A rehabilitation research group runs walking studies with people who have lost a leg below the knee. It needs a powered ankle-foot prosthesis that pushes the wearer off at each step, as a passive foot cannot. The group will have 50 a year made by a small prosthetics workshop, which must be able to adjust and repair them. This is a premium product: low weight and reliable walking matter more than price, though special tooling would be hard to justify.

The wearer weighs 75 kg and walks on level ground, indoors and on paved paths. The foot meets sweat, dust and splashes, but is not immersed. When the battery is flat, the ankle must give way slowly, never suddenly.

It ends at the top in the usual male pyramid for a four-screw receiver: 16.8 mm across the top, flanks drawn in by 14° toward the base, 11.7 mm high, on a dome of 25 mm radius. The group's chargers suit 22.2 V packs.

| Target | Limit |
|---|---|
| Ankle moment to be borne | 150 N m |
| Vertical load with it | 1,000 N |
| Moment delivered at the deepest dorsiflexion of a step | at least 120 N m |
| Movement | at least 8° dorsiflexion, 18° plantarflexion |
| Speed, unloaded | at least 200°/s over the whole range |
| Mass, with battery and cover | at most 1.5 kg |
| Length × width × height, with pyramid | at most 280 × 100 × 135 mm |
| Battery | 22.2 V, at least 800 powered steps |
| Flat battery, 30 N m on the ankle | yields at 30°/s or less |

**Design reasoning**

**What a step asks of the ankle**

The hard moment is push-off. The ankle is near its deepest dorsiflexion, 150 N m acts on it, and the ground's 1,000 N stands 150 mm ahead of the axis. I plan for 10° of dorsiflexion and 20° of plantarflexion, a little more than asked. Swing needs speed and hardly any force. One motor must serve both within 135 mm of height.

**Where the motor goes**

A motor of this power is about 22 mm across and 66 mm long. Standing above an ankle axis 80 mm from the ground, it would reach 146 mm, which is too high. In line with a lengthwise screw it would run to about 118 mm ahead of the ankle and take the room of the electronics.

So the motor lies above the screw and parallel to it, 23.45 mm away, with a belt at the heel. The shank ends in a forked lever that straddles the motor, with 0.7 mm a side. Its tips are driven, 51.5 mm below the ankle axis, by a carriage on the screw.

**Why the motor does not work alone**

At 10° the lever's effective arm is 51.5/cos² 10° = 53.1 mm. Delivering 120 N m through the screw alone takes 2.26 kN, and an 8 mm ball screw is rated at 2.0 kN. A larger screw and motor cost weight and height. A spring beside the drive is lighter: it stores energy as the body rolls over the foot and returns it at push-off.

The drive's ratio is 50/16 × 2π × 51.5/2 = 506. At 19 A and 10.1 mN m/A, with an assumed efficiency of 0.83, the motor gives 80 N m. The screw then carries 80/0.0515 = 1.55 kN. With a 40 mm arm it would carry 2.0 kN and have no margin.

**A spring that can be taken along at any angle**

The die spring measures 20 × 10 × 38 mm and has 177 N/mm. A keel under the carriage always takes it along from 4.5° of dorsiflexion. A step that reaches only 5° would then compress it by less than half a millimetre, so a lock lets the controller engage it earlier.

A ratchet with 1.5 mm teeth could lose 1.5 × 177 = 266 N, or 14 N m, from one step to the next. Rollers wedged between the keel and a tub bite anywhere along the keel's flat. The ramp is 7°, so they need a friction of tan 3.5° = 0.06, and greased steel has about 0.1. The wedge presses on each side with up to 1/(2 tan 3.5°), about eight times the spring's pull, so carriage and tub are hardened 100Cr6. The tub's walls lean on the carriage's ground skirts, 0.02 mm away.

Locked at 3.5°, the spring is compressed by 51.5 × (tan 10° − tan 3.5°) + 0.3 = 6.2 mm. That is 16.4% of its length, inside the 17% usual for long life, and gives 1.1 kN or 59 N m. After 7.3 mm of travel, metal lands on metal, so a stumble cannot overstrain it.

A magnet between two coil boards pushes the roller cage 3 mm to lock. Two small springs open it when the load has gone.

**Keeping the ankle's load in metal**

At 150 N m and 10°, the fork takes 150/0.0523 = 2.87 kN. Each ankle bearing then sees 1.41 kN forward and 0.75 kN down, 1.6 kN together. On a seat of 22 × 5.2 mm this is 14 MPa. That is nothing to aluminium, but sintered nylon would creep under it at every step.

Two side frames of 7075 therefore carry the bearings. Each has a strut to the rear frame, a saddle and buttress behind the front frame, and a foot on the sole plate with a toe reaching 104 mm forward. The saddle and buttress take the thrust by pressure, so the screws carry little of it. The nylon shell is left to cover the forefoot and hold electronics.

**The screw's fixed end**

Push-off drives the screw backward. Two needle thrust bearings run on the two faces of a hardened cap in front of the front frame, and this thrust presses the cap against the frame. They are rated at 4.75 kN against 1.55 kN. A lock nut removes the play. The rear bearing floats.

**Made fifty at a time**

- The lever, frames, spring seat and spring cap are turned or milled from 7075.
- The carriage, the tub, the screw's cap and its thrust collars are machined soft, hardened and ground.
- Shell halves, lid and encoder cap are sintered from PA12, which needs no mould and allows the foot's curved skin.
- The sole plate is routed from 5 mm carbon-fibre sheet. Carbon corrodes aluminium in sweat where the two are in contact, so a 0.2 mm glass-epoxy skin is glued on top, and a turned glass-epoxy ring under the head of each sole screw.
- The foam cover is moulded round a loose core and snaps over the plate. It is the only made piece that needs a mould; the group must still agree to its cost.

Motor, ball screw, belt, bearings, guide rods, wedge rollers, die spring, battery and fasteners are bought.

**Leads across a moving joint**

Strain gauges on the right leg measure the ankle's moment. Only their leads cross the joint, in a free loop ahead of its axis. The encoder sits on the left side frame and reads a magnet in the lever's trunnion, so its lead stays in the foot. Lead slots are wide enough for the plugs.

**Putting it together and opening it again**

The carriage and screw go into the front frame, then the rear frame with its motor, the pulley and the belt. The lock, spring seat, spring and cap follow from below and from the front. The fork drops over the motor, the side frames slide over the ankle bearings, and the shell closes round them. Plate, boards, battery, lid, guard and cover come last.

The belt lies under a clear guard with two screws. The pulleys have no flanges; the guard, 1.8 mm behind the belt, keeps it on. The motor slides 0.3 mm either way to tension it. The side frames hide the set screws at its tail, and need key holes there. Three screws open the lid over board and battery.

**Check against the brief**

- **150 N m with 1,000 N: not shown, to be tested.** Ahead of the side frames' toes, 1,000 N × 46 mm on a section of 70 × 5 mm gives about 158 MPa without help from the shell. At the forefoot screws, 40 mm behind the load, the pockets leave 54 mm of width, and 1,000 × 40 × 6/(54 × 5²) = 178 MPa. Phenolic laminate breaks at roughly 100 to 150 MPa. The plate is therefore carbon-fibre laminate, which costs more, ordered with a bending strength of at least 500 MPa along the foot: 2.8 times the load, without the peaks at the pockets' edges or fatigue, which are still to be worked out. A wearer could fall if it broke, even at a fitting. Before release, and before anyone stands on the foot, the plate must bear 150 N m with 1,000 N over and over, and a single load well above that. With the load midway between them, the ankle bearings see 1.6 kN against 1.9 kN static; a load about 25 mm to one side exceeds that, so stronger bearings are needed.
- **120 N m delivered: not shown, to be tested.** Motor and locked spring give 139 N m at 10°, or about 130 after the wedge's estimated give: 8% over, on two guesses. If the drive's efficiency is below about 0.7 instead of the assumed 0.83, it falls short and needs a stronger motor or spring.
- **Movement: met,** 10° and 20° against 8° and 18°.
- **Speed: met at the pack's nominal 22.2 V.** 21,000 rpm through 506 is 249°/s upright, and 220°/s at 20° of plantarflexion, where the arm is longest. Below about 20 V it falls short there, so the controller must ask for a charge by then.
- **Mass: met,** 1.3 kg of the 1.5 allowed.
- **Size: met,** 252 × 89 × 122 mm within 280 × 100 × 135.
- **Pyramid: met,** 16.8 mm across, 14° flanks, 11.7 mm high, on a dome of 25 mm radius.
- **Battery: 22.2 V met; steps to be tested.** The pack holds 22.2 V × 0.35 Ah = 28 kJ, or 35 J for each of 800 steps. I expect about 1,000.
- **Flat battery: to be tested.** Switches short the motor's windings unless the controller runs. I estimate 20°/s.
- **Sweat, dust and splashes: to be tested.** The mechanism is open at the heel and relies on drains and varnished boards. The ball nut needs wipers, and the bare 100Cr6 rust protection.
- **Reliable walking: not shown.** The life of screw, belt and wedge has yet to be calculated.
- **Cost: not costed.**

Other weak spots remain. At 150 N m the bronze rollers press on the lever's aluminium slots with about 0.9 GPa, near the point where these begin to set; larger rollers must lower this. The wedge contacts are also highly stressed when the spring is on its stop, and must be sized for the fork's full load. The power stage bears 19 A only for the moment of push-off; the steady limit is 5.4 A, or 23 N m, and a step's heating current must be checked against it. The side frames' toes share their load with the plate in a proportion that only a load test will show.

design.py (build123d, millimetres) builds the pieces and their assembly, and ends with product, the parts list, where each made piece names the folder of its shop programs. Its other words: bodies: what moves as one, the first standing still; joins: how the copies of a body hold; joints: a tree, each at 0 in the pose drawn; flexible: thin and springy; stops: copies that meet at the end of a range; loops: pins that close a linkage; couples: gears, screws, belts and cables; followers: pushed along until they touch; springs: their two ends; cables: drawn only; order: each copy with the way it comes from, and how far; show: about six seconds of the product at work; along: threaded on before the wire is fixed; carries: the load of its use; yearly: how many are made in a year; spec: the ratings, loads, sizes and flows of such a product; drives: what moves each axis; tools: tool points with their payload; unit: two parts of one bought reducer or screw. Part 1 of 3:

FILE: design.py
"""Powered ankle-foot prosthesis: ball-screw drive, lockable parallel spring, aluminium frames and a printed shell on a laminate plate."""
import functools
import math
from bisect import bisect
from itertools import accumulate

from build123d import *


# Layout. x runs from the ankle axis to the toes, y to the left; heights are taken from the ball screw's axis.
SCREW_HEIGHT = 42.5  # above the ground, for a build height of 110
ANKLE_Z = 37.8
MOTOR_Z = 23.45  # centre distance of a 118 mm belt on 16 and 50 teeth
ROLLER_Z = -13.7
SPRING_Z = -19.8
GUIDE_Y, GUIDE_Z, GUIDE_D = 12.9, -5.6, 4
LEVER_ARM = ANKLE_Z - ROLLER_Z
POSE, DORSIFLEXION, PLANTARFLEXION = 5, 10, 20
PIN_X = LEVER_ARM * math.tan(math.radians(POSE))
PIN_X_MIN = -LEVER_ARM * math.tan(math.radians(DORSIFLEXION))
PIN_X_MAX = LEVER_ARM * math.tan(math.radians(PLANTARFLEXION))
LEAD_IN, PRESS, BOND_GAP = 0.3, 0.02, 0.03

# Lever, about the ankle axis
HEAD_R, CHEEK_Y, CHEEK_BLEND = 25, 19, 1.5
DOME_R, DOME_CENTRE, DOME_TOP = 25, 7, 29.5  # seat of a four-screw pyramid receiver
DOME_RIM_Z, NECK_R, NECK_Z, NECK_BLEND = 21.5, 16.6, 18.7, 0.8
LEG_HALF, TIP_HALF, TAPER_Z, TIP_Z, TIP_R = 13.6, 12.2, -18, -57.6, 3
REAR_BROW_Z, FRONT_BROW_Z, BROW_R = 2.8, -0.2, 3.1  # the head's undersides clear the motor with the end pads squeezed flat
LEG_OUT, LEG_IN, ARCH_Y = 24, 18.3, 11.7
KNEE_OUT, KNEE_IN = (-17.5, -25), (-22, -31)  # where the legs step outward
ARCH_SHOULDER, ARCH_APEX = -3.2, 3.1
SLOT_W, SLOT_END = 10.4, -50.4
ANKLE_BEARING = (10, 13.8, 22, 6)  # 6900: bore, inner ring, outside, width
COLLAR_D, COLLAR_Y = 12.6, 19.5
TRUNNION_Y = COLLAR_Y + ANKLE_BEARING[3]
TRUNNION_BORE, TRUNNION_DEPTH = 6, 4
LEVER_HOLES = [(-10.1, -15.2), (10.1, -15.2)]
LEVER_HOLE_D, LEVER_HOLE_DEPTH = 1.6, 3
GAUGE, GAUGE_Y, GAUGE_Z = (0.2, 4.6, 6.2), -15.4, -17.6

# Male pyramid of the modular prosthetic system, about the top of the dome
PYRAMID_TOP, PYRAMID_NECK, PYRAMID_HALF, PYRAMID_FLANK = 11.7, 2.6, 8.4, 14
PYRAMID_CORNER, PYRAMID_WAIST = 10.3, 8.4
STUD_D, STUD_SQUARE, STUD_L, STUD_PLAY = 16, 13, 8, 0.04  # a square spigot clocks the pyramid and takes the leg's twist
DOME_SCREW, DOME_SCREW_SEAT, DOME_SCREW_HOLE = (8, 20), 12.5, 15.2  # it draws the pyramid down from inside the arch

# Rear frame
REAR_BACK, REAR_FRONT, POCKET_FLOOR, MOTOR_FACE = -39.3, -25, -29, -26.5
REAR_BOTTOM, REAR_CHAMFER, REAR_EDGE = -21.5, 1.2, 0.7
REAR_Y, REAR_TOP_R, REAR_CORNER = 20.8, 13.4, 2.6
REAR_LEAN_Z, REAR_LEAN = 19, 9  # from here up the back leans forward
MOTOR_RAMP = (2, 11.5)
BELT_ROOM, POCKET_TOP_R, EAR_R = 1.1, 8, 2.6
SIDE_SCREW = (-31.5, 19.8)
REAR_SOLE_SCREW = (-32.5, 16)
REAR_BEARING = (5, 7.6, 13, 4)  # 695
PAD_D, PAD_T, PAD_SUNK = 8, 2, 1.2
REAR_RECESSES = [(8.6, -11.6, 3.1), (11.2, -18.1, 4.8)]  # half width, top, depth: room for spring carriage and tie rod

# Front frame
BOSS_FACE, PLATE_BACK, PLATE_FRONT, LUG_FRONT = 27.2, 32.9, 36.9, 40.7
PLATE_Y, LUG_Y, LUG_TOP, LUG_BOTTOM, FRAME_BOTTOM, LUG_BLEND = 16.2, 27.4, -12, -22, -23.9, 2.6
BAR_BACK, BAR_FRONT, BAR_TOP, BAR_LOW, BAR_R = 30.4, 39, 39.8, 30, 2
BAR_SCREW, SET_SCREW, LUG_SCREW = (34.7, 34.6), (34.9, 25.2), (36.8, 21)
BOSS_R, BOSS_LOBE, BOSS_UNDER, BOSS_EDGE, BOSS_BLEND = 10.4, 3.2, 9.4, 1, 2
SHOULDER_X, ROD_END = 28.3, 31.5
FRONT_BEARING = (5, 6.6, 10, 4)  # MR105; it takes no thrust
THRUST_BEARING = (5, 15, 2)  # AXK 0515: bore, outside, needles; one runs on each face of the cap
THRUST_COLLAR_T, THRUST_HUB, THRUST_HUB_D, COLLAR_PLAY, THRUST_ROOM = 2.6, 0.3, 7.8, 0.02, 15.6  # the lock nut draws both collars onto the needles, free of play
LOCK_HOLE_D, LOCK_HOLE_Z = 11.6, -16.8
TIE_SLOT = (10, 14.7, -17.4)
CAP_SCREW = (10.6, -1.5)
CAP_Y, CAP_LOW, CAP_HIGH, CAP_T, CAP_BORE = 14.2, -9.3, 10, 3, 5.5
DOWEL_Y, DOWEL_D, DOWEL_L = 8, 2, 6

# Motor, belt and ball screw
MOTOR_D, MOTOR_L, MOTOR_SHAFT, MOTOR_SHAFT_L, MOTOR_PILOT, MOTOR_PCD = 22, 66.2, 3, 11.2, 10, 17
MOTOR_SCREWS = [(MOTOR_PCD / 2 * math.cos(math.radians(a)), MOTOR_PCD / 2 * math.sin(math.radians(a))) for a in (30, 150)]
MOTOR_SHIFT = 0.3  # the motor slides this far either way in both frames, to tension the belt; the set screws at its tail are snugged last
MOTOR_HOLE_D = MOTOR_D + 2 * MOTOR_SHIFT + 0.2
BELT_PITCH, BELT_TEETH, BELT_W, BELT_X, BELT_BACK, BELT_LAND = 2, 59, 6, -37.5, 0.5, 0.254  # GT2
BELT_TOOTH = [(0.2, 0.68), (0.45, 0.45), (0.6, 0)]
SMALL_TEETH, LARGE_TEETH, GROOVE_D, GROOVE_SUNK = 16, 50, 1.4, 0.1
PULLEY_X, PULLEY_W = -37.7, 6.4
SMALL_HUB_D, SMALL_L = 7.8, 10
SHAFT_FLAT, SHAFT_FLAT_L, PULLEY_SCREW, PULLEY_SCREW_X = 1.2, 9.5, (2, 2.5), (PULLEY_W + SMALL_L) / 2  # a set screw in the hub bears on the shaft's flat
LARGE_HUB_D, LARGE_HUB_OUT, LARGE_NOSE_D, RIM_IN_R, WEB_X, SPOKES, SPOKE_W, WINDOW_R = 8, 2.8, 7.2, 13.4, 3.4, 6, 2.5, 1.1
SCREW_D, SCREW_LEAD, SCREW_END_D, SCREW_TIP, SCREW_NOSE = 8, 2, 4, -40.2, 51.5
END_FLAT, HUB_SCREW, HUB_SCREW_X = 1.8, (2, 2), -1.1  # the pulley is bonded, and keyed by a set screw on a flat, which is reached from above, with the pulley turned half round
NUT_D, NUT_THREAD, NUT_PITCH = 16, 14, 1
GUIDE_L, BUSH_D, BUSH_L = 60, 6, 8

# Nut carriage, about the point of the screw's axis above its pins
CARRIAGE_BACK, CARRIAGE_BOSS, CARRIAGE_FRONT = -15.1, 0.7, 7.2
CARRIAGE_Y, SKIRT_Z, CEILING_Z, CARRIAGE_BOSS_R, CRADLE_R = 17.2, -16.7, -11.9, 8.8, 8.4
KEEL_BLEND, SKIRT_BLEND = 0.5, 1  # at their roots
KEEL_Y, KEEL_Z, KEEL_BACK, KEEL_FRONT, KEEL_CHAMFER = 1.6, -19.9, -11, 14.5, 0.6
PIN_D, PIN_PLAY = 6, 0.04
ROLLER_D, ROLLER_FLANGE, ROLLER_FLANGE_T, ROLLER_GAP = 10.34, 13.3, 0.9, 0.1

# Spring module, about the spring's axis
TUB_CENTRE, TUB_Y, TUB_TOP, TUB_SIDE, TUB_BACK, TUB_FRONT = -4.9, 12.4, 7.6, -3.2, -10.5, 31
TUB_BOTTOM, TUB_FLOOR, TUB_BLEND, TUB_BEVEL, TUB_EDGE = -5.6, -1.4, 1, 30, 0.6
# The tub runs between the nut carriage's ground skirts. As the rollers spread its walls, these lean on the skirts, so that floor and carriage close a ring round the wedge.
SKIRT_GAP = 0.02
SKIRT_Y = TUB_Y + SKIRT_GAP
TUB_WINDOW = (19, 28, 3.5)  # back, front, half width: dirt and water drop out here, and on through shell, plate and cover
TIE_D, TIE_Y, TIE_END, TIE_THREAD, TIE_GROOVE_D = 3, 12.8, 111, 14, 4  # its threads are rolled after tempering
NOTCH_Y, GATE_Y, TUB_CORNER = 2.6, 3.7, 1.6
PICK_UP = 4.5  # unlocked, the keel takes the tub along from so many degrees of dorsiflexion
NOTCH_X = KEEL_BACK - LEVER_ARM * math.tan(math.radians(PICK_UP))
LOCK_LEAD = 6.5  # the controller locks no more degrees than this before the step's deepest angle; either way the spring stays within its long-life stroke
SPRING_TRAVEL = 7.3  # in a stumble, or locked too early, the cap lands on the seat's spigot after this, and no load takes the spring further
WEDGES = [(6, 8), (7, 7)]  # diameter and length of the rear and the front pair of rollers, which share one ramp a side
WEDGE_X, WEDGE_ANGLE, LOCK_STROKE = 1, 7, 3  # the rear pair bites at WEDGE_X; the rollers run greased and need a friction of 0.06
LOCK_RESERVE, WEDGE_PLAY = 0.8, 0.02  # the plunger can follow this far beyond the bite
TUB_NARROW, TUB_WIDE = 7.3, 9
CAGE_Y, CAGE_IN, CAGE_BASE, CAGE_TOP, CAGE_POST, CAGE_PIN = 6.2, 2.1, 1, 7.6, 1.5, (2.6, 4.5)
CAGE_LIP = 1.6  # it reaches over the front rollers, which the nut carriage doesn't always cover
CAGE_PLAY, CAGE_GUIDE, CAGE_CHAMFER = 0.1, 18, 0.7  # from CAGE_GUIDE forward the cage fills the tub, which keeps it square
CAGE_SPRING_D, CAGE_SPRING_WIRE, CAGE_SPRING_COILS, CAGE_SPRING_FREE, CAGE_SPRING_Y, CAGE_SPRING_Z = 3.3, 0.2, 11, 16, 4.3, 2.8
SPRING_D, SPRING_BORE, SPRING_FREE, SPRING_FITTED, SPRING_WIRE, SPRING_COILS, SPRING_RATE = 20, 10, 38, 37.7, 2.6, 10, 177
BUFFER_D, BUFFER_T, BUFFER_POCKET = 5, 5, (6.2, 3.9)  # it stands proud of a pocket in the spigot's end, and softens that landing
SEAT_FRONT, HORN_Z, SLOPE_FOOT, SLOPE_TOP, SPIGOT_D, SPIGOT_L = 57.7, 4.6, 48.2, 53.6, 9.8, 4
SEAT_POCKET = (6, 5.35, 55.5)  # half width, half height, floor; the height is milled to suit each lot's boards and glue
SPRING_END = SEAT_FRONT + SPRING_FITTED
SEAT_TIP = SPRING_END - SPIGOT_L - SPRING_TRAVEL
CAP_DISC, YOKE_T, YOKE_Y, YOKE_Z = 3.8, 4.6, 15.5, 3.9
IRON, COIL_BOARD, LOCK_MAGNET = (14.6, 8, 1.5), (14.2, 11.6, 1.6), (9, 10, 4)  # a board and an iron on either side, whose pulls on the magnet cancel
COIL_LEAD = (-6, 4.8)  # surface pads on the boards' outer faces; the leads are glued down beside them
FILM_T = 0.15  # PTFE on the boards' inner faces: the magnet's side pull then costs 0.2 N, against 0.5 N of the cage's springs
PLUNGER_Y, PLUNGER_Z = 5.9, LOCK_MAGNET[2] / 2  # the magnet is flush on both faces, and so centred; 0.1 of play a side
NOSE_Y, NOSE_LOW, NOSE_CHAMFER = 3.1, 0, 0.6  # 1.4 above the tub's floor
NOSE_FORK = (2, 3.8)  # half width, depth: room for the keel at full plantarflexion

# Side frames: they carry the ankle bearings, and lead the ankle's load to both end frames and the foot plate
SIDE_IN, SIDE_OUT, FRAME_ROOM = 19.8, 27.2, 0.3
PILLAR_IN, PILLAR_FRONT, PILLAR_TOP, FOOT_FRONT = 17, 43.5, 21, 50  # the pillar stands beside the front frame; the leads pass over its top
WEB_IN, WEB_BACK, LEG_ROOM_TOP = 24.6, 20, 30  # a web outside the lever's legs ties the pillar to its foot
LIP_BACK, LIP_OUT = 17.5, 25.7  # the guard's wing lies on a lip of the web, which keeps it off the lever
RING_R, RING_LIP_D, RING_PLAY, RING_LEAD_IN = 16, 19.5, 0.1, 0.5  # the ankle bearing slides into its ring, up to a lip
BAR_BOSS_R, BAR_PAD_D, SIDE_BOSS_R, SIDE_BOSS_IN, SIDE_BOSS_TOP, STRUT_DROP = 6, 9.4, 5, 14.5, 28.5, 2.5
SADDLE = (12.5, 7)  # inner edge, bottom: it stands behind the front frame, beside the motor
BUTTRESS_FOOT, BUTTRESS_TOP = -24, -16  # it stands behind the front frame's lug, so that no screw takes the thrust
MORTISE_TOP, MORTISE_R, MORTISE_PLAY, MORTISE_RELIEF = -9, 2.6, 0.1, 3.2  # the lug goes through the pillar, and its sole screw clamps plate, foot and lug together
TOE_TIP, TOE_ROOT, TOE_CHORD, TOE_WINDOW = 104, -11.2, 5, (54, 84)  # the toe takes the push-off from the plate; a window lightens it
INSIDE_R = 3.1
BAR_SEAT_Y, SIDE_SEAT_Y = 26.2, 26.4
FRAME_SCREWS = [(BAR_SCREW, 4.5, 8.4, BAR_SEAT_Y), (SIDE_SCREW, 3.4, 6.5, SIDE_SEAT_Y)]  # place, hole, spot face, its floor
SMALL_THREAD = 6.5  # depth of the holes for the screws of guard and shell
BUMPER, BUMPER_Z = (4, 6, 14), -46  # a pad in front of each of the lever's legs ends plantarflexion, 1.2 mm before the carriage would meet the frame

# Shell, foot plate and cover
SOLE_Z, SOLE_T, WALL = -31.5, 5.2, 2.4  # SOLE_T: the foot plate with its skin
SPLIT = 0.2  # each half ends this far short of the middle, so that it seats on its side frame before it meets the other
HEEL_PEG, TOE_PEG = (-38, -26.5), (158, -25)  # they line up the halves
PEG_HOLE_D, PEG_HOLE_DEPTH, PEG_LEAD_IN, PEG_SLOT = 4.4, 5, 0.4, 6  # the toe's peg goes into a slot, as no two halves shrink alike
SHELL_ROWS = [(-46, 26, 44), (-36, 28.5, 62), (-15, 30.5, 82), (10, 31, 80), (34, 32, 55), (48, 33, 42), (66, 34.5, 31), (88, 35.5, 19),
              (110, 36.5, 8.5), (134, 36.5, -1), (150, 34.5, -7), (159, 30, -12.5), (164, 22, -20.5)]  # x, half width, top
SHELL_FULLNESS, SHELL_ROOM, HEEL_TOP = 6, 0.5, -18  # the shell is a cover, and keeps this room round the side frames' edges
SHELL_SCREW, SHELL_SEAT_Y = (47, -19), 30.2  # it holds each half on its side frame
LIMITER_D, LIMITER_BORE = 6, 4.4  # metal sleeves carry the preload of the heel's M4 screws through the nylon
SPRING_WINDOW = (56, 98)
BAY_BACK, TRAY_Z, TRAY_T, BULKHEAD, RAIL_Z = 44, -8.8, 1.8, (112, 116), -24.5
LID_Y, LID_BACK, LID_FRONT, LID_TONGUE, LID_GAP = 27, 54, 155, (47, 7), 0.2  # over the battery the lid lies on the walls of its bay
LID_SCREWS = [(50.6, 0, 32), (112.5, 19, 0), (112.5, -19, 0)]  # x, y, top of the boss
PANEL_X, PANEL_Y, PANEL_Z, PANEL_T, PANEL_D = 68, 9.5, 25.5, 2.5, 8
FORE_SOLE_SCREW = (110, 28.5)
LEAD_WAY, LEAD_SLOT = (17.6, 25.5), (4, 8.5)  # into the bay, wide enough for their plugs: gauge leads on the right, encoder leads on the left
LOCK_WAY, LOCK_SLOT = (53.2, 13.6), (11.6, 6.4)  # in the tray: the lock's leads and their plug on the left, a drain on the right
DRAINS, DRAIN_D = (23.5, 104), 5  # through plate and cover
SOLE_SCREW_SUNK = 1
PLATE_SKIN, SCREW_RING, PLATE_HOLE = 0.2, (11, 2.5), 5  # glass-epoxy skin and rings (diameter, height) keep the plate's carbon off all metal; the rings centre the screws in its holes
BOARD_X, BOARD, BOARD_Z = 81.5, (53, 52, 1.6), -3.5
BOARD_HOLES = [(x, y) for x in (-23, 23) for y in (-22.5, 22.5)]
SOCKETS = {"J1": (-22.8, -13.3), "J2": (15.6, 22.3), "J3": (-23, 4.5), "J4": (1, -22.3), "J5": (-14, 22.3), "J6": (6.4, 22.3), "J7": (10.6, -22.3)}
BATTERY_X, BATTERY, BATTERY_PLAY = 134.4, (36, 50, 16), 0.4
BATTERY_PAD, BATTERY_PAD_X, BATTERY_ROOM = (24, 40, 5), 134, 3.7  # foam under the lid holds the pack, and gives as its cells swell
ENCODER_BOARD, ENCODER_SCREWS, ENCODER_LEAD = (20, 1.6), [(-15.5, -4), (13.5, 8.5)], (19, 0)
ENCODER_MAGNET = (6, 2.5)
LEAD_RING = 2.3
ENCODER_RELIEF, LEAD_RELIEF = 0.5, (7.6, 2)  # the board's tracks and its lead's solder joints stand clear of the side frame
LEAD_BUSH, LEAD_BUSH_GAP = 1, 0.1  # wall of the nylon bush that keeps the lead off the metal, and room for its glue
LEAD_PADS = [(LEAD_RING * math.cos(k * math.pi / 3), LEAD_RING * math.sin(k * math.pi / 3)) for k in range(6)]
SOLE_OUTLINE = [(-53, 0), (-51.5, 15), (-45, 28), (-25, 31.5), (10, 32), (48, 34), (88, 37), (122, 38.5), (150, 36.5), (165, 25), (170, 0)]
COVER_ROWS = [(-60, 12, -38, -28), (-57, 23, -41, -22), (-49, 32, -42.5, -18), (-32, 36.5, -42.5, -19), (5, 37, -42.5, -22), (48, 39, -42.5, -23), (88, 42, -42.5, -23),
              (125, 44.5, -42.5, -22), (155, 42, -42.5, -19), (174, 34, -42, -20), (186, 23, -40, -24), (192, 10, -36.5, -29.5)]  # x, half width, bottom, top
COVER_MID, COVER_RIM, COVER_LIP, COVER_LIP_T = -33, 0.6, 3.5, 4.5  # the lip reaches over the plate all round, into a groove under the shell

# Clear guard round belt, screw and fork
GUARD_T, GUARD_BEND, GUARD_Y, GUARD_FRONT, GUARD_LOW, GUARD_HIGH, GUARD_SCREW = 1, 4, LIP_OUT + 0.2, WEB_BACK - FRAME_ROOM, -17.8, 13, (18, 25.5)
GUARD_FLAT, GUARD_WING = GUARD_Y - GUARD_BEND, GUARD_FRONT - REAR_BACK - GUARD_BEND

# Standard screws: head diameter, head height, socket
CAP_HEADS = {2: (3.8, 2, 1.5), 8: (13, 8, 6)}
BUTTON_HEADS = {2.5: (4.7, 1.4, 1.5), 3: (5.7, 1.65, 2), 4: (7.6, 2.2, 2.5)}
SUNK_HEAD = (8.96, 2.48, 2.5)
INSERTS = {2.5: 4, 4: 6}

LOW = (Align.CENTER, Align.CENTER, Align.MIN)
HIGH = (Align.CENTER, Align.CENTER, Align.MAX)


def across(x):
    """The plane (y, z) at x, facing the toes."""
    return Plane.YZ.offset(x)


def along(y):
    """The plane (x, z) at y, facing the right side."""
    return Plane.XZ.offset(-y)


def level(z):
    return Plane.XY.offset(z)


def outline(corners, plane=Plane.XY):
    """A face through corners (u, v) or (u, v, radius)."""
    marks = []
    for k, corner in enumerate(corners):
        here, radius = Vector(*corner[:2]), corner[2] if len(corner) > 2 else 0
        back, on = ((Vector(*corners[i % len(corners)][:2]) - here).normalized() for i in (k - 1, k + 1))
        half = math.radians(back.get_angle(on)) / 2
        crown = here + (back + on).normalized() * (radius / math.sin(half) - radius) if radius else None
        marks.append((here + back * (radius / math.tan(half)), crown, here + on * (radius / math.tan(half))))
    edges = []
    for (start, crown, end), following in zip(marks, marks[1:] + marks[:1]):
        if crown is not None:
            edges.append(Edge.make_three_point_arc(start, crown, end))
        if (following[0] - end).length > 1e-5:
            edges.append(Edge.make_line(end, following[0]))
    face = Face(Wire(edges))
    return plane * (face if face.normal_at().Z > 0 else -face)


def both_sides(half):
    """Corners of an outline that is symmetric about u = 0, from those with u >= 0."""
    return [*half, *((-c[0], *c[1:]) for c in half[::-1] if c[0])]


def both_edges(half):
    """The same about v = 0."""
    return [*half, *((c[0], -c[1], *c[2:]) for c in half[::-1] if c[1])]


def wrapped(circles):
    """Corners of the outline that wraps circles (u, v, radius), listed anticlockwise."""
    normals = [math.atan2(b[1] - a[1], b[0] - a[0]) - math.acos((a[2] - b[2]) / math.dist(a[:2], b[:2])) for a, b in zip(circles, circles[1:] + circles[:1])]
    corners = []
    for k, (u, v, radius) in enumerate(circles):
        sweep = (normals[k] - normals[k - 1]) % math.tau
        for part in (0.25, 0.75):
            reach, angle = radius / math.cos(sweep / 4), normals[k - 1] + part * sweep
            corners.append((u + reach * math.cos(angle), v + reach * math.sin(angle), radius))
    return corners


def through(corners, half, mode=Mode.ADD):
    """Extrudes a side view (x, z) to half on either side."""
    extrude(outline(corners, along(half)), 2 * half, mode=mode)


def block(x0, x1, y0, y1, z0, z1, mode=Mode.ADD):
    with Locations(((x0 + x1) / 2, (y0 + y1) / 2, (z0 + z1) / 2)):
        Box(abs(x1 - x0), abs(y1 - y0), abs(z1 - z0), mode=mode)


def rod(start, way, d, length, mode=Mode.ADD):
    with Locations(Plane(start, z_dir=way)):
        Cylinder(d / 2, length, align=LOW, mode=mode)


def hole(start, way, d, depth, point=False, lead_in=0.0):
    """A hole from start, flat or ending in a 140 degree drill point."""
    mouth = [(d / 2 + lead_in, 0), (d / 2, lead_in)] if lead_in else [(d / 2, 0)]
    section = [(0, 0), *mouth, (d / 2, depth), (0, depth + point * d / 2 * math.tan(math.radians(20)))]
    revolve(Plane(start, z_dir=way) * outline(section, Plane.XZ), Axis(start, way), mode=Mode.SUBTRACT)


def turned(section, axis=Axis.X, mode=Mode.ADD):
    """Revolves corners (distance along the axis, radius) about X, or (radius, height) about Z."""
    revolve(outline(section, Plane.XY if axis == Axis.X else Plane.XZ), axis, mode=mode)


def sleeve(bore, d, length, edge=0.0):
    with BuildPart() as part:
        rim = [(d / 2 - edge, 0), (d / 2, edge), (d / 2, length - edge), (d / 2 - edge, length)] if edge else [(d / 2, 0), (d / 2, length)]
        turned([(bore / 2, 0), *rim, (bore / 2, length)], Axis.Z)
    return part.part


# Shank

def lever_side():
    """The lever seen along the ankle axis, up to just above its dome."""
    reach = HEAD_R + 2
    rear, front = (z + (reach - LEG_HALF) * math.tan(math.radians(a)) for z, a in ((REAR_BROW_Z, PLANTARFLEXION), (FRONT_BROW_Z, DORSIFLEXION)))
    leg = [(SLOT_W / 2, SLOT_END + SLOT_W / 2, SLOT_W / 2), (SLOT_W / 2, TIP_Z, 1), (TIP_HALF, TIP_Z, TIP_R), (LEG_HALF, TAPER_Z)]
    return [*both_sides(leg[::-1])[::-1], (LEG_HALF, FRONT_BROW_Z, BROW_R), (reach, front), (reach, DOME_TOP + 1), (-reach, DOME_TOP + 1), (-reach, rear), (-LEG_HALF, REAR_BROW_Z, BROW_R)]


def lever_front():
    """The outside of the legs, seen from the toes."""
    return both_sides([(LEG_OUT, TIP_Z - 1), (LEG_OUT, KNEE_OUT[1], 6), (CHEEK_Y, KNEE_OUT[0], 6), (CHEEK_Y, REAR_BROW_Z + 2)])


def lever_arch():
    """The room for motor and carriage between the legs."""
    return both_sides([(LEG_IN, TIP_Z - 2), (LEG_IN, KNEE_IN[1], 6), (ARCH_Y, KNEE_IN[0], 6), (ARCH_Y, ARCH_SHOULDER, 5.2), (0, ARCH_APEX, 7)])


def dome_radius(z):
    return math.sqrt(DOME_R**2 - (z - DOME_CENTRE) ** 2)


def stud_pocket():
    return both_sides([(STUD_SQUARE / 2, -STUD_SQUARE / 2, 2.1), (STUD_SQUARE / 2, STUD_SQUARE / 2, 2.1)])


def make_lever():
    with BuildPart() as lever:
        with BuildSketch() as ball:
            Circle(HEAD_R)
            Rectangle(HEAD_R + 1, 2 * CHEEK_Y, align=(Align.MIN, Align.CENTER), mode=Mode.INTERSECT)
            fillet(ball.vertices().filter_by_position(Axis.X, 1, HEAD_R), CHEEK_BLEND)
        revolve(axis=Axis.Y)
        with BuildSketch(Plane.XZ) as dome:
            with BuildLine():
                Polyline((dome_radius(DOME_TOP), DOME_TOP), (0, DOME_TOP), (0, NECK_Z - 1.1), (NECK_R - 0.9, NECK_Z - 1.1), (dome_radius(DOME_RIM_Z), DOME_RIM_Z))
                RadiusArc((dome_radius(DOME_RIM_Z), DOME_RIM_Z), (dome_radius(DOME_TOP), DOME_TOP), -DOME_R)
            make_face()
            fillet(dome.vertices().sort_by(Axis.X)[-1], 0.5)
        revolve(axis=Axis.Z)
        fillet([e for e in lever.edges().filter_by(GeomType.CIRCLE) if abs(e.center().Z - NECK_Z) < 0.6], NECK_BLEND)
        extrude(outline(lever_front(), across(-LEG_HALF)), 2 * LEG_HALF)
        through(lever_side(), LEG_OUT + 3, Mode.INTERSECT)
        extrude(outline(lever_arch(), across(-HEAD_R - 1)), 2 * HEAD_R + 2, mode=Mode.SUBTRACT)
        journal = ANKLE_BEARING[0] / 2
        for side in (1, -1):
            section = [(0, CHEEK_Y), (COLLAR_D / 2, CHEEK_Y), (COLLAR_D / 2, COLLAR_Y), (journal, COLLAR_Y), (journal, TRUNNION_Y - LEAD_IN), (journal - LEAD_IN, TRUNNION_Y), (0, TRUNNION_Y)]
            revolve(outline([(r, side * y) for r, y in section]), Axis.Y)
            hole((0, side * TRUNNION_Y, 0), (0, -side, 0), TRUNNION_BORE, TRUNNION_DEPTH, point=True)
            for x, z in LEVER_HOLES:
                hole((x, side * CHEEK_Y, z), (0, -side, 0), LEVER_HOLE_D, LEVER_HOLE_DEPTH, point=True)
        extrude(outline(stud_pocket(), level(DOME_TOP)), -STUD_L - LEAD_IN, mode=Mode.SUBTRACT)
        hole((0, 0, 0), (0, 0, 1), DOME_SCREW[0] + 0.5, DOME_TOP)
        hole((0, 0, -1), (0, 0, 1), CAP_HEADS[DOME_SCREW[0]][0] + 0.5, DOME_SCREW_SEAT + 1)
    return lever.part


def pyramid_section():
    """The turned blank: radius and height, from the stud's end to the top."""
    skirt = dome_radius(DOME_TOP) - 0.3
    return [(0, -STUD_L), (STUD_D / 2 - 0.8, -STUD_L), (STUD_D / 2, 0.8 - STUD_L), (STUD_D / 2, 0), (skirt, 0), (skirt, 0.3),
            (PYRAMID_WAIST, 1.7, 1.2), (PYRAMID_CORNER, PYRAMID_TOP, 1.6), (0, PYRAMID_TOP)]


def make_pyramid():
    foot = PYRAMID_HALF - (PYRAMID_TOP - PYRAMID_NECK) * math.tan(math.radians(PYRAMID_FLANK))
    flank = [(foot, PYRAMID_NECK), (2 * PYRAMID_HALF, PYRAMID_NECK), (2 * PYRAMID_HALF, PYRAMID_TOP), (PYRAMID_HALF, PYRAMID_TOP)]
    with BuildPart() as pyramid:
        turned(pyramid_section(), Axis.Z)
        for angle in range(0, 360, 90):
            extrude(outline(flank, Plane.XZ.rotated((0, 0, angle))), 2 * PYRAMID_HALF, both=True, mode=Mode.SUBTRACT)
        with BuildSketch():
            Circle(STUD_D)
            Rectangle(STUD_SQUARE - STUD_PLAY, STUD_SQUARE - STUD_PLAY, mode=Mode.SUBTRACT)
        extrude(amount=-STUD_L, mode=Mode.SUBTRACT)
        hole((0, 0, -STUD_L), (0, 0, 1), DOME_SCREW[0], DOME_SCREW_HOLE, point=True)
    return pyramid.part


def make_gauge():
    with BuildPart() as gauge:
        Box(*GAUGE)
    return gauge.part


# Drive

def pitch_radius(teeth):
    return teeth * BELT_PITCH / math.tau


def belt_pocket():
    """The pocket in the rear frame: room for the belt, and ears for the heads of the motor's screws."""
    room = BELT_BACK + BELT_ROOM
    with BuildSketch(mode=Mode.PRIVATE) as pocket:
        add(outline(wrapped([(0, 0, pitch_radius(LARGE_TEETH) + room), (0, MOTOR_Z, pitch_radius(SMALL_TEETH) + room)])))
        with Locations((0, MOTOR_Z)):
            Circle(POCKET_TOP_R)
            with Locations(*MOTOR_SCREWS):
                Circle(EAR_R)
        fillet([v for v in pocket.vertices() if v.Y > MOTOR_Z + 1 and abs(math.hypot(v.X, v.Y - MOTOR_Z) - POCKET_TOP_R) < 1e-4], 2)
    return pocket.face()


def rear_outline():
    """The rear frame seen from the toes: round about the motor, straight flanks, and a square foot."""
    flank = math.asin((REAR_Y - REAR_TOP_R) / MOTOR_Z)
    top, crown = MOTOR_Z + REAR_TOP_R, REAR_TOP_R * math.tan((math.pi / 2 - flank) / 2)
    return both_sides([(REAR_Y, REAR_BOTTOM, REAR_CORNER), (REAR_Y, REAR_Y * math.tan(flank / 2), REAR_Y), (crown, top, REAR_TOP_R)])


def rear_profile():
    """The same from the side."""
    top = MOTOR_Z + REAR_TOP_R + 1
    lean = (top - REAR_LEAN_Z) * math.tan(math.radians(REAR_LEAN))
    return [(REAR_BACK, REAR_BOTTOM - 1), (REAR_FRONT, REAR_BOTTOM - 1), (REAR_FRONT, MOTOR_RAMP[0], 20), (MOTOR_FACE, MOTOR_RAMP[1], 8), (MOTOR_FACE, top), (REAR_BACK + lean, top), (REAR_BACK, REAR_LEAN_Z, 40)]


def rear_blank():
    with BuildPart() as blank:
        extrude(outline(rear_outline(), across(REAR_BACK - 1)), REAR_FRONT - REAR_BACK + 2)
        through(rear_profile(), REAR_Y + 1, Mode.INTERSECT)
        middle = (REAR_BACK + REAR_FRONT) / 2
        for way, size in ((-1, REAR_CHAMFER), (1, REAR_EDGE)):
            flanks = [f for f in blank.faces() if abs(f.normal_at().X) < 0.01]
            chamfer([e for f in flanks for e in f.edges() if (e.center().X - middle) * way > 3], size)
    return blank.part


def make_rear_frame():
    blank = rear_blank()
    with BuildPart() as frame:
        add(blank)
        extrude(across(REAR_BACK) * belt_pocket(), POCKET_FLOOR - REAR_BACK, dir=(1, 0, 0), mode=Mode.SUBTRACT)
        hole((POCKET_FLOOR, 0, 0), (1, 0, 0), REAR_BEARING[2], REAR_BEARING[3], lead_in=LEAD_IN)
        hole((MOTOR_FACE, 0, MOTOR_Z), (-1, 0, 0), MOTOR_PILOT + 2 * MOTOR_SHIFT, 3, lead_in=LEAD_IN)
        for y, z in MOTOR_SCREWS:
            hole((MOTOR_FACE, y, MOTOR_Z + z), (-1, 0, 0), 2 + 2 * MOTOR_SHIFT, 3)
        for half, top, depth in REAR_RECESSES:
            extrude(outline(both_sides([(half, REAR_BOTTOM - 1), (half, top, 2.1)]), across(REAR_FRONT)), -depth, mode=Mode.SUBTRACT)
        for side in (1, -1):
            hole((REAR_FRONT, side * GUIDE_Y, GUIDE_Z), (-1, 0, 0), PAD_D + 0.4, PAD_SUNK)
            hole((REAR_FRONT - PAD_SUNK, side * GUIDE_Y, GUIDE_Z), (-1, 0, 0), GUIDE_D, 3, lead_in=LEAD_IN)
            hole((SIDE_SCREW[0], side * 18, SIDE_SCREW[1]), (0, -side, 0), 3, 11)
            hole((REAR_SOLE_SCREW[0], side * REAR_SOLE_SCREW[1], REAR_BOTTOM), (0, 0, 1), 4, 8.4, point=True)
    return frame.part


def front_outline():
    """The front frame seen from the toes, with the two slots that the tie rod enters from below."""
    inner, outer, top = TIE_SLOT
    round_end = (outer - inner) / 2
    return both_sides([(inner, FRAME_BOTTOM), (inner, top, round_end), (outer, top, round_end), (outer, LUG_BOTTOM), (LUG_Y, LUG_BOTTOM), (LUG_Y, LUG_TOP, 2), (PLATE_Y, LUG_TOP, LUG_BLEND), (PLATE_Y, BAR_TOP)])


def front_profile():
    """The front frame seen from the side, without its boss."""
    return [(PLATE_BACK, FRAME_BOTTOM), (LUG_FRONT, FRAME_BOTTOM), (LUG_FRONT, LUG_TOP + LUG_BLEND), (PLATE_FRONT, LUG_TOP + LUG_BLEND), (PLATE_FRONT, BAR_LOW), (BAR_FRONT, BAR_LOW + BAR_FRONT - PLATE_FRONT),
            (BAR_FRONT, BAR_TOP, BAR_R), (BAR_BACK, BAR_TOP, BAR_R), (BAR_BACK, BAR_LOW + PLATE_BACK - BAR_BACK), (PLATE_BACK, BAR_LOW)]


def boss_corners():
    return wrapped([(GUIDE_Y, GUIDE_Z, BOSS_LOBE), (0, 0, BOSS_R), (-GUIDE_Y, GUIDE_Z, BOSS_LOBE), (0, 3 - BOSS_UNDER, 3)])


THRUST_FLOOR = SHOULDER_X + FRONT_BEARING[3] - 0.2
LOCK_NUT_X = PLATE_FRONT + CAP_T + THRUST_BEARING[2] + THRUST_COLLAR_T


def make_front_frame():
    with BuildPart() as frame:
        through(front_profile(), LUG_Y)
        with BuildPart(mode=Mode.ADD) as boss:
            extrude(outline([(-LUG_Y, LUG_TOP), (LUG_Y, LUG_TOP), (LUG_Y, MOTOR_Z), (-LUG_Y, MOTOR_Z)], across(PLATE_BACK)), 1)
            extrude(outline(boss_corners(), across(BOSS_FACE)), PLATE_BACK - BOSS_FACE)
            fillet(boss.faces().filter_by(Plane.YZ).sort_by(Axis.X)[1].inner_wires()[0].edges(), BOSS_BLEND)
            fillet(boss.faces().sort_by(Axis.X)[0].edges(), BOSS_EDGE)
        extrude(outline(front_outline(), across(BOSS_FACE)), LUG_FRONT - BOSS_FACE, mode=Mode.INTERSECT)
        hole((PLATE_FRONT, 0, 0), (-1, 0, 0), THRUST_ROOM, PLATE_FRONT - THRUST_FLOOR)
        hole((THRUST_FLOOR, 0, 0), (-1, 0, 0), FRONT_BEARING[2], THRUST_FLOOR - BOSS_FACE, lead_in=LEAD_IN)
        hole((BOSS_FACE, 0, MOTOR_Z), (1, 0, 0), MOTOR_HOLE_D, 15)
        hole((PLATE_BACK, 0, LOCK_HOLE_Z), (1, 0, 0), LOCK_HOLE_D, 8)
        for side in (1, -1):
            hole((BOSS_FACE, side * GUIDE_Y, GUIDE_Z), (1, 0, 0), GUIDE_D - PRESS, ROD_END - BOSS_FACE + 0.6, point=True)
            hole((PLATE_FRONT, side * CAP_SCREW[0], CAP_SCREW[1]), (-1, 0, 0), 2.5, 6.6, point=True)
            hole((LUG_FRONT, side * DOWEL_Y, SPRING_Z), (-1, 0, 0), DOWEL_D, DOWEL_L / 2 + 0.6, point=True)
            hole((BAR_SCREW[0], side * PLATE_Y, BAR_SCREW[1]), (0, -side, 0), 4, 8.5, point=True)
            hole((SET_SCREW[0], side * PLATE_Y, SET_SCREW[1]), (0, -side, 0), 2, 7)
            hole((LUG_SCREW[0], side * LUG_SCREW[1], LUG_BOTTOM), (0, 0, 1), 4, 11)
    return frame.part


def cap_outline():
    return both_sides([(CAP_Y, CAP_LOW, 3), (CAP_Y, CAP_HIGH, 3)])


def make_bearing_cap():
    """Hardened and ground: it is the fixed race of both thrust bearings."""
    with BuildPart() as cap:
        extrude(outline(cap_outline(), across(0)), CAP_T)
        hole((0, 0, 0), (1, 0, 0), CAP_BORE, CAP_T)
        for side in (1, -1):
            hole((0, side * CAP_SCREW[0], CAP_SCREW[1]), (1, 0, 0), 2.9, CAP_T)
    return cap.part


def make_thrust_collar():
    """The turning race is at z = 0; the hub bears on an inner ring or on the lock nut."""
    bore, r, hub, back = (THRUST_BEARING[0] + COLLAR_PLAY) / 2, THRUST_BEARING[1] / 2, THRUST_HUB_D / 2, THRUST_COLLAR_T - THRUST_HUB
    with BuildPart() as collar:
        turned([(bore, 0), (r, 0), (r, back), (hub + THRUST_HUB, back), (hub, THRUST_COLLAR_T), (bore + LEAD_IN, THRUST_COLLAR_T), (bore, THRUST_COLLAR_T - LEAD_IN)], Axis.Z)
    return collar.part


def make_motor_stator():
    r = MOTOR_D / 2
    with BuildPart() as stator:
        turned([(-1, 0), (-1, MOTOR_PILOT / 2 - 0.01), (0, MOTOR_PILOT / 2 - 0.01), (0, r - 0.3), (0.3, r), (MOTOR_L - 0.5, r), (MOTOR_L, r - 0.5), (MOTOR_L, 0)])
        hole((-1, 0, 0), (1, 0, 0), MOTOR_SHAFT + 0.06, MOTOR_L - 5)
        hole((7, 0, 0), (1, 0, 0), 10.4, MOTOR_L - 20)
        for y, z in MOTOR_SCREWS:
            hole((0, y, z), (1, 0, 0), 2, 3.6)
    return stator.part


def make_motor_rotor():
    r = MOTOR_SHAFT / 2 - 0.01
    with BuildPart() as rotor:
        turned([(-MOTOR_SHAFT_L, 0), (-MOTOR_SHAFT_L, r - 0.2), (0.2 - MOTOR_SHAFT_L, r), (7.1, r), (7.1, 5), (MOTOR_L - 13.1, 5), (MOTOR_L - 13.1, r), (MOTOR_L - 6.5, r), (MOTOR_L - 6.5, 0)])
        block(-MOTOR_SHAFT_L, SHAFT_FLAT_L - MOTOR_SHAFT_L, -r, r, -r, -SHAFT_FLAT, Mode.SUBTRACT)
    return rotor.part


def belt_point(s, h):
    """(y, z) of the point s along the belt from where it leaves the large pulley, h outside the pitch line."""
    large, small = pitch_radius(LARGE_TEETH), pitch_radius(SMALL_TEETH)
    lean = math.asin((large - small) / MOTOR_Z)
    run, wrap = MOTOR_Z * math.cos(lean), small * (math.pi - 2 * lean)
    if s < run:
        return (large + h) * math.cos(lean) - s * math.sin(lean), (large + h) * math.sin(lean) + s * math.cos(lean)
    if s < run + wrap:
        angle = lean + (s - run) / small
        return (small + h) * math.cos(angle), MOTOR_Z + (small + h) * math.sin(angle)
    if s < 2 * run + wrap:
        y, z = belt_point(2 * run + wrap - s, h)
        return -y, z
    angle = math.pi - lean + (s - 2 * run - wrap) / large
    return (large + h) * math.cos(angle), (large + h) * math.sin(angle)


def make_belt():
    large, small = pitch_radius(LARGE_TEETH), pitch_radius(SMALL_TEETH)
    lean = math.asin((large - small) / MOTOR_Z)
    top = MOTOR_Z * math.cos(lean) + small * (math.pi / 2 - lean)  # a tooth lies on top of the small pulley
    tooth = [(-u, depth) for u, depth in BELT_TOOTH[::-1]] + BELT_TOOTH
    inside = [belt_point((top + k * BELT_PITCH + u) % (BELT_TEETH * BELT_PITCH), -BELT_LAND - depth) for k in range(BELT_TEETH) for u, depth in tooth]
    with BuildPart() as belt:
        extrude(outline(wrapped([(0, 0, large + BELT_BACK), (0, MOTOR_Z, small + BELT_BACK)]), across(0)), BELT_W)
        extrude(outline(inside, across(0)), BELT_W, mode=Mode.SUBTRACT)
    return belt.part


def groove_places(teeth):
    """Centres (y, z) of a pulley's round grooves: one on top of the small pulley, a land at the bottom of the large one."""
    radius, first = pitch_radius(teeth) - BELT_LAND - GROOVE_SUNK, 0.5 if teeth == LARGE_TEETH else 0
    return [(radius * math.sin(math.tau * (k + first) / teeth), radius * math.cos(math.tau * (k + first) / teeth)) for k in range(teeth)]


def toothed_rim(teeth):
    with BuildSketch(across(0)) as rim:
        Circle(pitch_radius(teeth) - BELT_LAND)
        with Locations(*groove_places(teeth)):
            Circle(GROOVE_D / 2, mode=Mode.SUBTRACT)
    return rim.sketch


def make_motor_pulley():
    with BuildPart() as pulley:
        extrude(toothed_rim(SMALL_TEETH), PULLEY_W)
        rod((PULLEY_W, 0, 0), (1, 0, 0), SMALL_HUB_D, SMALL_L - PULLEY_W)
        hole((SMALL_L, 0, 0), (-1, 0, 0), MOTOR_SHAFT, SMALL_L, lead_in=LEAD_IN)
        hole((PULLEY_SCREW_X, 0, 0), (0, 0, -1), PULLEY_SCREW[0], SMALL_HUB_D)
    return pulley.part


def spoke_window():
    """The window between two spokes, about the y axis."""
    half = math.pi / SPOKES
    with BuildSketch(mode=Mode.PRIVATE) as window:
        apex = SPOKE_W / 2 / math.sin(half)
        Polygon((apex, 0), (apex + 20 * math.cos(half), -20 * math.sin(half)), (apex + 20 * math.cos(half), 20 * math.sin(half)), align=None)
        Circle(RIM_IN_R - 0.2, mode=Mode.INTERSECT)
        fillet(window.vertices().filter_by_position(Axis.X, apex + 1, 20), WINDOW_R)
        fillet(window.vertices().sort_by(Axis.X)[0], LARGE_HUB_D / 2 + 0.4 - apex)
    return window.face()


def make_screw_pulley():
    window = spoke_window()
    nose = POCKET_FLOOR - PULLEY_X  # the hub's nose holds the floating bearing's inner ring
    with BuildPart() as pulley:
        extrude(toothed_rim(LARGE_TEETH), PULLEY_W)
        hole((0, 0, 0), (1, 0, 0), 2 * RIM_IN_R, WEB_X)
        rod((-LARGE_HUB_OUT, 0, 0), (1, 0, 0), LARGE_HUB_D, LARGE_HUB_OUT + WEB_X)
        rod((PULLEY_W, 0, 0), (1, 0, 0), LARGE_NOSE_D, nose - PULLEY_W)
        with BuildSketch(across(WEB_X)):
            with PolarLocations(0, SPOKES):
                add(window)
        extrude(amount=PULLEY_W - WEB_X, mode=Mode.SUBTRACT)
        hole((nose, 0, 0), (-1, 0, 0), SCREW_END_D, nose + LARGE_HUB_OUT, lead_in=LEAD_IN)
        hole((HUB_SCREW_X, 0, 0), (0, 0, -1), HUB_SCREW[0], LARGE_HUB_D)
    return pulley.part

def make_ball_screw():
    r, journal, end = SCREW_D / 2, THRUST_BEARING[0] / 2, (SCREW_END_D - BOND_GAP) / 2
    with BuildPart() as screw:
        turned([(SCREW_TIP, 0), (SCREW_TIP, end - 0.4), (SCREW_TIP + 0.4, end), (POCKET_FLOOR + 0.2, end), (POCKET_FLOOR + 0.2, journal - 0.3), (POCKET_FLOOR + 0.5, journal), (REAR_FRONT, journal), (REAR_FRONT, r - 0.4),
                (REAR_FRONT + 0.4, r), (SHOULDER_X - 0.7, r), (SHOULDER_X, r - 0.7), (SHOULDER_X, journal), (SCREW_NOSE - 0.5, journal), (SCREW_NOSE, journal - 0.5), (SCREW_NOSE, 0)])
        block(SCREW_TIP, PULLEY_X + 0.3, -end, end, -end, -END_FLAT, Mode.SUBTRACT)
    return screw.part


def make_ball_nut():
    bore, r, nose = SCREW_D / 2 + 0.03, NUT_D / 2, NUT_THREAD / 2
    with BuildPart() as nut:
        turned([(CARRIAGE_BACK + 2, bore), (CARRIAGE_BACK + 2, 5.6), (CARRIAGE_BACK, 5.6), (CARRIAGE_BACK, r - 0.2), (CARRIAGE_BACK + 0.2, r), (CARRIAGE_BOSS, r), (CARRIAGE_BOSS, nose),
                (CARRIAGE_FRONT - 0.7, nose), (CARRIAGE_FRONT - 0.2, nose - 0.5), (CARRIAGE_FRONT - 0.2, bore)])
        with BuildSketch(Plane((CARRIAGE_BACK + 4.6, 0, 0), x_dir=(1, 0, 0), z_dir=(0, -3, 1)).offset(r - 0.7)):  # the ball return's plug
            Circle(1.9)
            Circle(1.5, mode=Mode.SUBTRACT)
            Circle(0.6)
        extrude(amount=1, mode=Mode.SUBTRACT)
    return nut.part


def carriage_outline(boss):
    """The nut carriage seen from the toes, through its boss or through the cradle behind it, without the keel."""
    shoulder = CARRIAGE_Y - GUIDE_Y
    with BuildSketch(mode=Mode.PRIVATE) as face:
        add(outline(both_sides([(SKIRT_Y, CEILING_Z, SKIRT_BLEND), (SKIRT_Y, SKIRT_Z), (CARRIAGE_Y, SKIRT_Z), (CARRIAGE_Y, GUIDE_Z + shoulder + 0.4, shoulder)])))
        if boss:
            Circle(CARRIAGE_BOSS_R)
            fillet([v for v in face.vertices() if abs(v.Y - GUIDE_Z - shoulder - 0.4) < 1e-4 and abs(v.X) < CARRIAGE_BOSS_R], 2.1)
        else:
            Circle(CRADLE_R, mode=Mode.SUBTRACT)
    return face.face()


def keel_outline():
    c = KEEL_CHAMFER
    return both_edges([(KEEL_BACK, KEEL_Y - c), (KEEL_BACK + c, KEEL_Y), (KEEL_FRONT - c, KEEL_Y), (KEEL_FRONT, KEEL_Y - c)])


def make_nut_carriage():
    pin = (PIN_D - PIN_PLAY) / 2
    with BuildPart() as carriage:
        extrude(across(CARRIAGE_BACK) * carriage_outline(False), CARRIAGE_BOSS - CARRIAGE_BACK, dir=(1, 0, 0))
        extrude(across(CARRIAGE_BOSS) * carriage_outline(True), CARRIAGE_FRONT - CARRIAGE_BOSS, dir=(1, 0, 0))
        extrude(outline(keel_outline(), level(KEEL_Z)), CEILING_Z - KEEL_Z)
        with BuildPart(mode=Mode.ADD) as root:
            block(CARRIAGE_BACK, KEEL_FRONT + 2, -CRADLE_R, CRADLE_R, CEILING_Z, CEILING_Z + 1)
            extrude(outline(keel_outline(), level(KEEL_Z)), CEILING_Z - KEEL_Z)
            fillet(root.faces().filter_by(Plane.XY).sort_by(Axis.Z)[1].inner_wires()[0].edges(), KEEL_BLEND)
            split(bisect_by=across(CARRIAGE_FRONT), keep=Keep.BOTTOM)
        hole((CARRIAGE_BOSS, 0, 0), (1, 0, 0), NUT_THREAD, CARRIAGE_FRONT - CARRIAGE_BOSS)
        for side in (1, -1):
            hole((CARRIAGE_BACK, side * GUIDE_Y, GUIDE_Z), (1, 0, 0), BUSH_D, CARRIAGE_FRONT - CARRIAGE_BACK)
            section = [(0, CARRIAGE_Y), (pin, CARRIAGE_Y), (pin, LEG_OUT - LEAD_IN), (pin - LEAD_IN, LEG_OUT), (0, LEG_OUT)]
            revolve(outline([(r, side * y) for r, y in section], level(ROLLER_Z)), Axis((0, 0, ROLLER_Z), (0, 1, 0)))
    return carriage.part


ROLLER_L = LEG_OUT - CARRIAGE_Y - ROLLER_GAP


def make_stop_pad():
    return sleeve(GUIDE_D, PAD_D, PAD_T)


def make_drive_roller():
    bore, r = PIN_D / 2, ROLLER_D / 2
    with BuildPart() as roller:
        turned([(bore, LEAD_IN), (bore + LEAD_IN, 0), (ROLLER_FLANGE / 2, 0), (ROLLER_FLANGE / 2, ROLLER_FLANGE_T), (r, ROLLER_FLANGE_T), (r, ROLLER_L - LEAD_IN), (r - LEAD_IN, ROLLER_L), (bore, ROLLER_L)], Axis.Z)
    return roller.part


# Lockable spring

def ramp(x):
    """Half the width of the spring carriage's tub along its wedge faces."""
    angle = math.radians(WEDGE_ANGLE)
    return KEEL_Y + WEDGE_PLAY + WEDGES[0][0] / 2 * (1 + 1 / math.cos(angle)) + (x - WEDGE_X) * math.tan(angle)


RAMP_X = [WEDGE_X + (y - ramp(WEDGE_X)) / math.tan(math.radians(WEDGE_ANGLE)) for y in (TUB_NARROW, TUB_WIDE)]
# Axes of the left rollers with the lock open: each stands the lock's stroke ahead of its bite
WEDGE_PLACES = [(WEDGE_X + LOCK_STROKE + (d - WEDGES[0][0]) / 2 / math.tan(math.radians(WEDGE_ANGLE / 2)), KEEL_Y + WEDGE_PLAY + d / 2) for d, _ in WEDGES]
TIE_SEAT = TIE_Y - TIE_D / 2 + TIE_GROOVE_D / 2  # half width of the groove's centre line


def tub_outline(half):
    return both_edges([(TUB_CENTRE - half, half, half), (PLATE_BACK, half)])


def tub_room():
    """The tub, with the notch at which the keel takes it along, and the gate for the plunger."""
    return both_edges([(NOTCH_X, NOTCH_Y, TUB_CORNER), (TUB_BACK, NOTCH_Y), (TUB_BACK, TUB_NARROW, TUB_CORNER), (RAMP_X[0], TUB_NARROW), (RAMP_X[1], TUB_WIDE), (TUB_FRONT, TUB_WIDE, TUB_CORNER), (TUB_FRONT, GATE_Y), (PLATE_BACK + 3, GATE_Y)])


def tub_window():
    back, front, half = TUB_WINDOW
    return both_edges([(back, half, half), (front, half, half)])


def make_spring_carriage():
    with BuildPart() as tub:
        extrude(outline(tub_outline(TUB_Y), level(TUB_SIDE)), TUB_TOP - TUB_SIDE)
        chamfer(tub.faces().sort_by(Axis.Z)[-1].edges().sort_by(Axis.X)[:-1], TUB_EDGE)
        extrude(outline(tub_outline(TUB_Y), level(TUB_SIDE)), TUB_SIDE - TUB_BOTTOM, dir=(0, 0, -1), taper=90 - TUB_BEVEL)
        with BuildPart(mode=Mode.SUBTRACT) as room:
            extrude(outline(tub_room(), level(TUB_FLOOR)), TUB_TOP - TUB_FLOOR)
            fillet(room.faces().sort_by(Axis.Z)[0].edges().sort_by(Axis.X)[:-1], TUB_BLEND)
        extrude(outline(tub_window(), level(TUB_FLOOR)), TUB_BOTTOM - TUB_FLOOR, mode=Mode.SUBTRACT)
        with BuildLine():  # the tie rod's groove
            Line((LUG_FRONT, TIE_SEAT), (TUB_CENTRE, TIE_SEAT))
            ThreePointArc((TUB_CENTRE, TIE_SEAT), (TUB_CENTRE - TIE_SEAT, 0), (TUB_CENTRE, -TIE_SEAT))
            Line((TUB_CENTRE, -TIE_SEAT), (LUG_FRONT, -TIE_SEAT))
        with BuildSketch(across(LUG_FRONT)):
            with Locations((TIE_SEAT, 0)):
                Circle(TIE_GROOVE_D / 2)
        sweep(mode=Mode.SUBTRACT)
    return tub.part


def make_tie_rod():
    with BuildPart() as tie:
        with BuildLine():
            Line((TIE_END, TIE_Y), (TUB_CENTRE, TIE_Y))
            ThreePointArc((TUB_CENTRE, TIE_Y), (TUB_CENTRE - TIE_Y, 0), (TUB_CENTRE, -TIE_Y))
            Line((TUB_CENTRE, -TIE_Y), (TIE_END, -TIE_Y))
        with BuildSketch(across(TIE_END)):
            with Locations((TIE_Y, 0)):
                Circle(TIE_D / 2)
        sweep()
    return tie.part


CAGE_BACK = WEDGE_PLACES[0][0] - WEDGES[0][0] / 2 - CAGE_PLAY - CAGE_POST


def cage_outline():
    wide = TUB_WIDE - CAGE_PLAY
    return both_edges([(CAGE_BACK, CAGE_Y), (CAGE_GUIDE, CAGE_Y, TUB_CORNER), (CAGE_GUIDE, wide), (TUB_FRONT, wide, TUB_CORNER + 0.4)])


def cage_drain():
    return both_edges([(TUB_WINDOW[0], CAGE_IN, CAGE_IN), (TUB_WINDOW[1], CAGE_IN, CAGE_IN)])


def make_cage():
    """Each roller stands in a pocket that is open toward the ramp, and whose lips keep it out of the keel's lane."""
    base, wide = TUB_FLOOR + CAGE_BASE, TUB_WIDE - CAGE_PLAY
    with BuildPart() as cage:
        extrude(outline(cage_outline(), level(TUB_FLOOR)), CAGE_TOP - TUB_FLOOR)
        chamfer([e for e in cage.faces().sort_by(Axis.Z)[0].edges() if e.center().X > CAGE_GUIDE + 1], CAGE_CHAMFER)
        block(CAGE_BACK, TUB_FRONT, -CAGE_IN, CAGE_IN, base, CAGE_TOP, Mode.SUBTRACT)
        extrude(outline(cage_drain(), level(TUB_FLOOR)), CAGE_BASE, mode=Mode.SUBTRACT)
        for side in (1, -1):
            for (d, length), (x, y) in zip(WEDGES, WEDGE_PLACES):
                for r, height in ((d / 2 + CAGE_PLAY, length + 2 * CAGE_PLAY), (d / 2 + CAGE_PLAY - CAGE_LIP, CAGE_TOP - base)):
                    pocket = [(x - r, wide), (x - r, y - r, r), (x + r, y - r, r), (x + r, wide)]
                    extrude(outline([(u, side * v, *radius) for u, v, *radius in pocket], level(base)), height, mode=Mode.SUBTRACT)
            rod((CAGE_BACK, side * CAGE_SPRING_Y, CAGE_SPRING_Z), (-1, 0, 0), *CAGE_PIN)  # keeps its spring in line
    return cage.part


def make_cage_spring():
    return sleeve(CAGE_SPRING_D - 2 * CAGE_SPRING_WIRE, CAGE_SPRING_D, CAGE_BACK - TUB_BACK)


def seat_cut():
    """What is cut from the top of the seat, seen from the side."""
    return [(LUG_FRONT - 1, HORN_Z), (SLOPE_FOOT, HORN_Z), (SLOPE_TOP + 1, HORN_Z + SLOPE_TOP + 1 - SLOPE_FOOT), (LUG_FRONT - 1, HORN_Z + SLOPE_TOP + 1 - SLOPE_FOOT)]


def seat_pocket():
    return both_sides([(SEAT_POCKET[0], -SEAT_POCKET[1], 1.6), (SEAT_POCKET[0], SEAT_POCKET[1], 1.6)])


def make_spring_seat():
    r, spigot, end = SPRING_D / 2, SPIGOT_D / 2, SEAT_TIP
    with BuildPart() as seat:
        turned([(LUG_FRONT, 0), (LUG_FRONT, r), (SEAT_FRONT, r), (SEAT_FRONT, spigot), (end - 0.8, spigot), (end, spigot - 0.8), (end, 0)])
        extrude(outline(seat_pocket(), across(LUG_FRONT)), SEAT_POCKET[2] - LUG_FRONT, mode=Mode.SUBTRACT)
        hole((end, 0, 0), (-1, 0, 0), *BUFFER_POCKET)
        for side in (1, -1):
            through([(x, side * z) for x, z in seat_cut()], r + 1, Mode.SUBTRACT)
            hole((LUG_FRONT, side * DOWEL_Y, 0), (1, 0, 0), DOWEL_D + 0.1, DOWEL_L / 2 + 0.6, point=True)
    return seat.part


def make_spring_buffer():
    with BuildPart() as buffer:
        Cylinder(BUFFER_D / 2, BUFFER_T, align=LOW)
    return buffer.part


def make_die_spring():
    pitch, middle = SPRING_FITTED / SPRING_COILS, (SPRING_D + SPRING_BORE) / 4
    with BuildPart() as spring:
        with BuildSketch(Plane.XZ):
            with Locations((middle, 0)):
                RectangleRounded((SPRING_D - SPRING_BORE) / 2 - 0.1, SPRING_WIRE, 0.6)
        sweep(path=Wire([Edge.make_helix(pitch, pitch, middle, center=(0, 0, k * pitch)) for k in range(SPRING_COILS)]), is_frenet=True)
        for z0, z1 in ((-pitch, 0.01), (SPRING_FITTED - 0.01, SPRING_FITTED + pitch)):  # ground ends
            block(-SPRING_D, SPRING_D, -SPRING_D, SPRING_D, z0, z1, Mode.SUBTRACT)
    return spring.part


def yoke_outline():
    return both_sides([(YOKE_Y, -YOKE_Z, 0.6), (YOKE_Y, YOKE_Z, 0.6)])


def make_spring_cap():
    spigot = SPIGOT_D / 2
    with BuildPart() as cap:
        turned([(-SPIGOT_L, 0), (-SPIGOT_L, spigot - 0.8), (0.8 - SPIGOT_L, spigot), (0, spigot), (0, SPRING_D / 2), (CAP_DISC, SPRING_D / 2), (CAP_DISC, 0)])
        extrude(outline(yoke_outline(), across(0)), YOKE_T)
        for side in (1, -1):
            hole((0, side * TIE_Y, 0), (1, 0, 0), TIE_D + 0.2, YOKE_T)
    return cap.part


def make_back_iron():
    with BuildPart() as iron:
        with BuildSketch():
            RectangleRounded(*IRON[:2], 0.8)
        extrude(amount=IRON[2])
    return iron.part


def make_coil_board():
    with BuildPart() as board:
        Box(*COIL_BOARD, align=LOW)
    return board.part


def make_slide_film():
    with BuildPart() as film:
        Box(*COIL_BOARD[:2], FILM_T, align=LOW)
    return film.part


PLUNGER_BACK = LUG_FRONT + LOCK_STROKE + LOCK_RESERVE  # if the rollers don't stop the plunger, the front frame does
MAGNET_X = (PLUNGER_BACK + SEAT_POCKET[2]) / 2
